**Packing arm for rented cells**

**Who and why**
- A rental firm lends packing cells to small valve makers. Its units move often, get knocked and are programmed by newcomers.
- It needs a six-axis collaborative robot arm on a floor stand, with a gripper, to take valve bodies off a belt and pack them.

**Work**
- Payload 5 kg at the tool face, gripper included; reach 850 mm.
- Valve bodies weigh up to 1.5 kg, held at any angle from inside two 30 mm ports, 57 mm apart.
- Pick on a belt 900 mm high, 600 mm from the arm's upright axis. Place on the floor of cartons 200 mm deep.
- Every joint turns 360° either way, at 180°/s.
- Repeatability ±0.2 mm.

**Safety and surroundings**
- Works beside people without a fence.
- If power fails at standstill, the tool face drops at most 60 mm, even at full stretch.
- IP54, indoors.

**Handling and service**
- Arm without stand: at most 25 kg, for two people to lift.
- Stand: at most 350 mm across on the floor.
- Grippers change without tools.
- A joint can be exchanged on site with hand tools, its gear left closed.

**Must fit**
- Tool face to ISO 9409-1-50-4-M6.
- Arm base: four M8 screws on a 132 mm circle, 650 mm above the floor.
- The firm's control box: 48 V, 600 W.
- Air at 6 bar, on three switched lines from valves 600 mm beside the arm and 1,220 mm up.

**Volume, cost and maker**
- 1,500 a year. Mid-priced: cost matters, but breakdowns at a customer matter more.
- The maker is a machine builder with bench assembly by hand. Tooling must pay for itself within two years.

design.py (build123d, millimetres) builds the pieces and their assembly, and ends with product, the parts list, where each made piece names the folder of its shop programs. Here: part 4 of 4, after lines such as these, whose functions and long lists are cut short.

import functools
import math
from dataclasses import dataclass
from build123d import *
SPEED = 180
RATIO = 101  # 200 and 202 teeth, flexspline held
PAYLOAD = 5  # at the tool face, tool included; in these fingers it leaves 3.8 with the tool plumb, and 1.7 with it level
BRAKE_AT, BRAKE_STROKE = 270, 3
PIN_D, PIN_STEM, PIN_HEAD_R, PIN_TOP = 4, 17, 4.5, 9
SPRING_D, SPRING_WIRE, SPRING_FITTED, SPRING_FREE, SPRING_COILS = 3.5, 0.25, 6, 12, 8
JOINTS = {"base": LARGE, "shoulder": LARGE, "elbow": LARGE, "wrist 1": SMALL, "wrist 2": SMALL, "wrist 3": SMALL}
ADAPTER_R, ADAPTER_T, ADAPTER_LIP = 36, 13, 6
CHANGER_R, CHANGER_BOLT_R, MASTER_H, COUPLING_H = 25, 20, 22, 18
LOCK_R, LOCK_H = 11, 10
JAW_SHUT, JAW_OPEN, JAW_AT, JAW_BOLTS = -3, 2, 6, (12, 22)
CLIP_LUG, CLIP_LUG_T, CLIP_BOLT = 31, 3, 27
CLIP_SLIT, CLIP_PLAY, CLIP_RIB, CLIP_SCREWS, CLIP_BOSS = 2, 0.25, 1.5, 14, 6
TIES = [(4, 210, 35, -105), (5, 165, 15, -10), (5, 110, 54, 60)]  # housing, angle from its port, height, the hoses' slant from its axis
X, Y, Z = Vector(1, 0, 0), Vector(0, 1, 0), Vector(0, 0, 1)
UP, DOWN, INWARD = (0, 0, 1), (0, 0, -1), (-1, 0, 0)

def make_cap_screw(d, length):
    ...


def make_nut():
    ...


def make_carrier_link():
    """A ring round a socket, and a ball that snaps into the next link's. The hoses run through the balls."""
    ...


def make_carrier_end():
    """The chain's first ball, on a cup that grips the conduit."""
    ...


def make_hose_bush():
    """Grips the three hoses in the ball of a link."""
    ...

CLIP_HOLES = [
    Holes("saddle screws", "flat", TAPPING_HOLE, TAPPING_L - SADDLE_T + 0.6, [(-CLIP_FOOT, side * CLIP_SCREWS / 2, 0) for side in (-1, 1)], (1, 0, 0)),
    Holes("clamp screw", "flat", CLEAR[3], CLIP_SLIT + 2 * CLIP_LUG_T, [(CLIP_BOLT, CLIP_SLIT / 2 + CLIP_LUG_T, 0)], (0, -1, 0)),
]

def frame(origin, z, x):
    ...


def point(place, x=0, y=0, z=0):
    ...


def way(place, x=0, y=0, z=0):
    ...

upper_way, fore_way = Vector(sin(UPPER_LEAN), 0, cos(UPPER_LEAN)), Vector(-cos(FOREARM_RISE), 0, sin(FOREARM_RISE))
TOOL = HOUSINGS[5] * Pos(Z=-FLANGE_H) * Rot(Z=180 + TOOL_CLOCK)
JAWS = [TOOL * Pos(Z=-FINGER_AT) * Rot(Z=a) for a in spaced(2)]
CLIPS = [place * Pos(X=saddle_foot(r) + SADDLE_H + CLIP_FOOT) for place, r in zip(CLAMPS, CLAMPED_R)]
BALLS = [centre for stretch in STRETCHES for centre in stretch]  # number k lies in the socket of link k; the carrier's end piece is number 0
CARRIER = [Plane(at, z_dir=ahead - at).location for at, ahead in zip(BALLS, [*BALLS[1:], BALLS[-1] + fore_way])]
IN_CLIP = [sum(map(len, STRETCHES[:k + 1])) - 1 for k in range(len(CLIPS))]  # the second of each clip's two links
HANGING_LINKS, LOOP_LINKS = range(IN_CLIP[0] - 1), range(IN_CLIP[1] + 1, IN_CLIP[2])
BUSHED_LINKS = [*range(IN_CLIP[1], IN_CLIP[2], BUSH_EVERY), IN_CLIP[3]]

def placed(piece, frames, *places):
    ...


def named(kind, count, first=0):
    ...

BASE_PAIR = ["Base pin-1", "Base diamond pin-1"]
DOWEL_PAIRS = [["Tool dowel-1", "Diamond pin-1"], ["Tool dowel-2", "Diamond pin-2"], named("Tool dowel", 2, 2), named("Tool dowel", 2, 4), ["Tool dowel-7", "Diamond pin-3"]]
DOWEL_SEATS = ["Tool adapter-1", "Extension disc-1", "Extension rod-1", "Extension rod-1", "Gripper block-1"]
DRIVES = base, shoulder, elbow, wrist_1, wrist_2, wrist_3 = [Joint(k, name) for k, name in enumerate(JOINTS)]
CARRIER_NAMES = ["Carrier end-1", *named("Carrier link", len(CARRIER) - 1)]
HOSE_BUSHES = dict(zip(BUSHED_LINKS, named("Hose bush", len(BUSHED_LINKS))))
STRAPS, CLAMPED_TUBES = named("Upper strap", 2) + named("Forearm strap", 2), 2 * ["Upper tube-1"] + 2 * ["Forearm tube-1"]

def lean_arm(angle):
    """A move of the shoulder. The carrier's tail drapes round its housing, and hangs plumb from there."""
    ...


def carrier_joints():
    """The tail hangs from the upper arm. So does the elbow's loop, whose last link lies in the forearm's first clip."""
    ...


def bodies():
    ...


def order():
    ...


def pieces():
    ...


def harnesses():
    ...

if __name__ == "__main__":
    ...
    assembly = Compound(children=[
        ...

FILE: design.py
        *placed(make_cap_screw(3, 14), CLIPS, frame((CLIP_BOLT, -CLIP_SLIT / 2 - CLIP_LUG_T, 0), -Y, X)),  # Clamp screw
        *placed(make_nut(), CLIPS, frame(CLIP_HOLES[1].at[0], Y, X)),  # Clamp nut
        CARRIER[0] * make_carrier_end(),  # Carrier end-1
        *placed(make_carrier_link(), CARRIER[1:]),  # Carrier link
        *placed(make_hose_bush(), [CARRIER[k] for k in BUSHED_LINKS]),  # Hose bush
    ])

    product = {
        "name": "Six-axis collaborative arm, 5 kg, 850 mm, on a pedestal with a long gripper",
        "yearly": 1500,
        "pieces": pieces(),
        "bodies": bodies(),
        "joins": [
            ["Pedestal column-1", "Pedestal foot-1", "weld"], ["Pedestal top-1", "Pedestal column-1", "weld"], ["Cable bush-1", "Base plate-1", "press"],
            *(join for drive in DRIVES for join in drive.joins()),
            *([flange, "Upper tube-1", "glue"] for flange in named("Tube flange", 2)),
            ["Forearm tube-1", "Elbow bend-1", "glue"], ["Forearm end-1", "Forearm tube-1", "glue"],
            *([pin, "Forearm tube-1", "press"] for pin in named("Tube pin", 2)),  # all round pins and dowels are m6, drawn at their nominal size
            *([pin, "Upper tube-1", "press"] for pin in named("Upper tube pin", 2)),
            *([pin, "Pedestal top-1", "press"] for pin in BASE_PAIR),
            *([pin, seat, "press"] for pair, seat in zip(DOWEL_PAIRS, DOWEL_SEATS) for pin in pair),
            ["Tool pin-1", "Tool flange-1", "press"],
            *([strap, held, "clamp"] for k, strap in enumerate(STRAPS) for held in (CLAMPED_TUBES[k], f"Clamp saddle-{k + 1}")),
            *([f"Carrier clip-{n}", CARRIER_NAMES[k], "clamp"] for n, k in enumerate(IN_CLIP, 1)),
            *([f"Tie mount-{n}", DRIVES[k].one("housing"), "glue"] for n, (k, *_) in enumerate(TIES, 1)),
            *([bush, CARRIER_NAMES[k], "press"] for k, bush in HOSE_BUSHES.items()),
        ],
        "joints": [
            *(joint for drive in DRIVES for joint in drive.joints()),
            {"name": "tool change", "type": "slide", "on": "tool", "moves": "gripper", "at": point(TOOL, z=-ADAPTER_T - MASTER_H), "axis": wrist_3.down,
             "range": [0, LOCK_H + 2], "comes_out": True, "holds_by": ["Changer master-1", "Changer coupling-1"]},
            *({"name": name, "type": "slide", "on": "gripper", "moves": name, "at": point(place, 18, 0, 12), "axis": way(place, x=1), "range": [JAW_SHUT, JAW_OPEN]}
              for name, place in zip(("first jaw", "second jaw"), JAWS)),
            *carrier_joints(),
        ],
        "loops": [  # the ball of the loop's last link in the next socket, and its ring in the clip's bore
            {"type": "ball", "between": [f"carrier {LOOP_LINKS[-1]}", "forearm"], "at": list(BALLS[LOOP_LINKS.stop]), "axis": list(fore_way)},
            {"type": "slot", "between": ["forearm", f"carrier {LOOP_LINKS[-1]}"], "at": list(BALLS[LOOP_LINKS[-1]]), "axis": list(Y), "along": list(fore_way)},
        ],
        "couples": [
            *({"follows": f"{d.name} rotor", "drive": d.name, "ratio": -RATIO if d.k < 2 else RATIO, "unit": True,
               "between": d.each("wave generator", "flexspline" if d.k < 2 else "circular spline")} for d in DRIVES),
            {"follows": "second jaw", "drive": "first jaw", "ratio": 1, "between": ["Gripper jaw-2", "Gripper jaw-1"], "unit": True},
        ],
        "stops": [{"joint": f"{d.name} brake", "at": at, "between": [d.plunger, d.solenoid]} for d in DRIVES for at in (0, BRAKE_STROKE)],
        "springs": [{"copy": d.spring, "from": [d.housing_link, d.on_pin(-PIN_STEM - SPRING_FITTED)], "to": [f"{d.name} brake pin", d.on_pin(-PIN_STEM)]} for d in DRIVES],
        "followers": [{"joint": f"{d.name} brake pin", "between": [d.pin, d.plunger], "toward": 1} for d in DRIVES],
        "drives": [
            *({"joint": d.name, "by": d.each("stator", "rotor"), "rated": d.j.rated, "peak": d.j.peak, "speed": SPEED, "brake": True} for d in DRIVES),
            {"joint": "first jaw", "by": ["Gripper body-1", "Gripper jaw-1"], "rated": 120, "peak": 120, "speed": 100},
        ],
        "tools": [{"on": "Tool flange-1", "at": point(TOOL), "payload_kg": PAYLOAD}],
        "harnesses": harnesses(),
        "order": order(),
        "stands": False,
        "mounted": ["Pedestal foot-1"],
        "show": [
            {"move": {"first jaw": JAW_SHUT}, "seconds": 0.3},
            {"move": {**lean_arm(-6), "elbow": -8, "wrist 1": -17}, "seconds": 0.8},
            {"move": {"first jaw": 0}, "seconds": 0.3},
            {"move": {**lean_arm(3), "elbow": 0, "wrist 1": 0}, "seconds": 0.7},
            {"move": {"base": 80, **lean_arm(-15), "elbow": 20, "wrist 1": 2, "wrist 2": 20, "wrist 3": -45}, "seconds": 1.2},
            {"move": {"base": 100, **lean_arm(-48), "elbow": 10, "wrist 1": -41, "wrist 2": 0, "wrist 3": -90}, "seconds": 1.1},
            {"move": {"first jaw": JAW_SHUT}, "seconds": 0.3},
            {"move": {**lean_arm(-15), "elbow": 20, "wrist 1": 2}, "seconds": 0.7},
            {"move": {**dict.fromkeys(JOINTS, 0), **lean_arm(0), "first jaw": 0}, "seconds": 1.2},
        ],
        "spec": {
            "grams": 18400 + 14500 + 1200 + 1000,
            "volts": 48, "watts": 200, "ip": 54,  # in a typical program; the supply gives 600 W
            "mates": [["Tool flange-1", "PCD 50"], ["Base plate-1", "PCD 132"]],
            "loads": [{"on": "Tool flange-1", "newtons": 9.81 * PAYLOAD, "way": DOWN}],
        },
    }
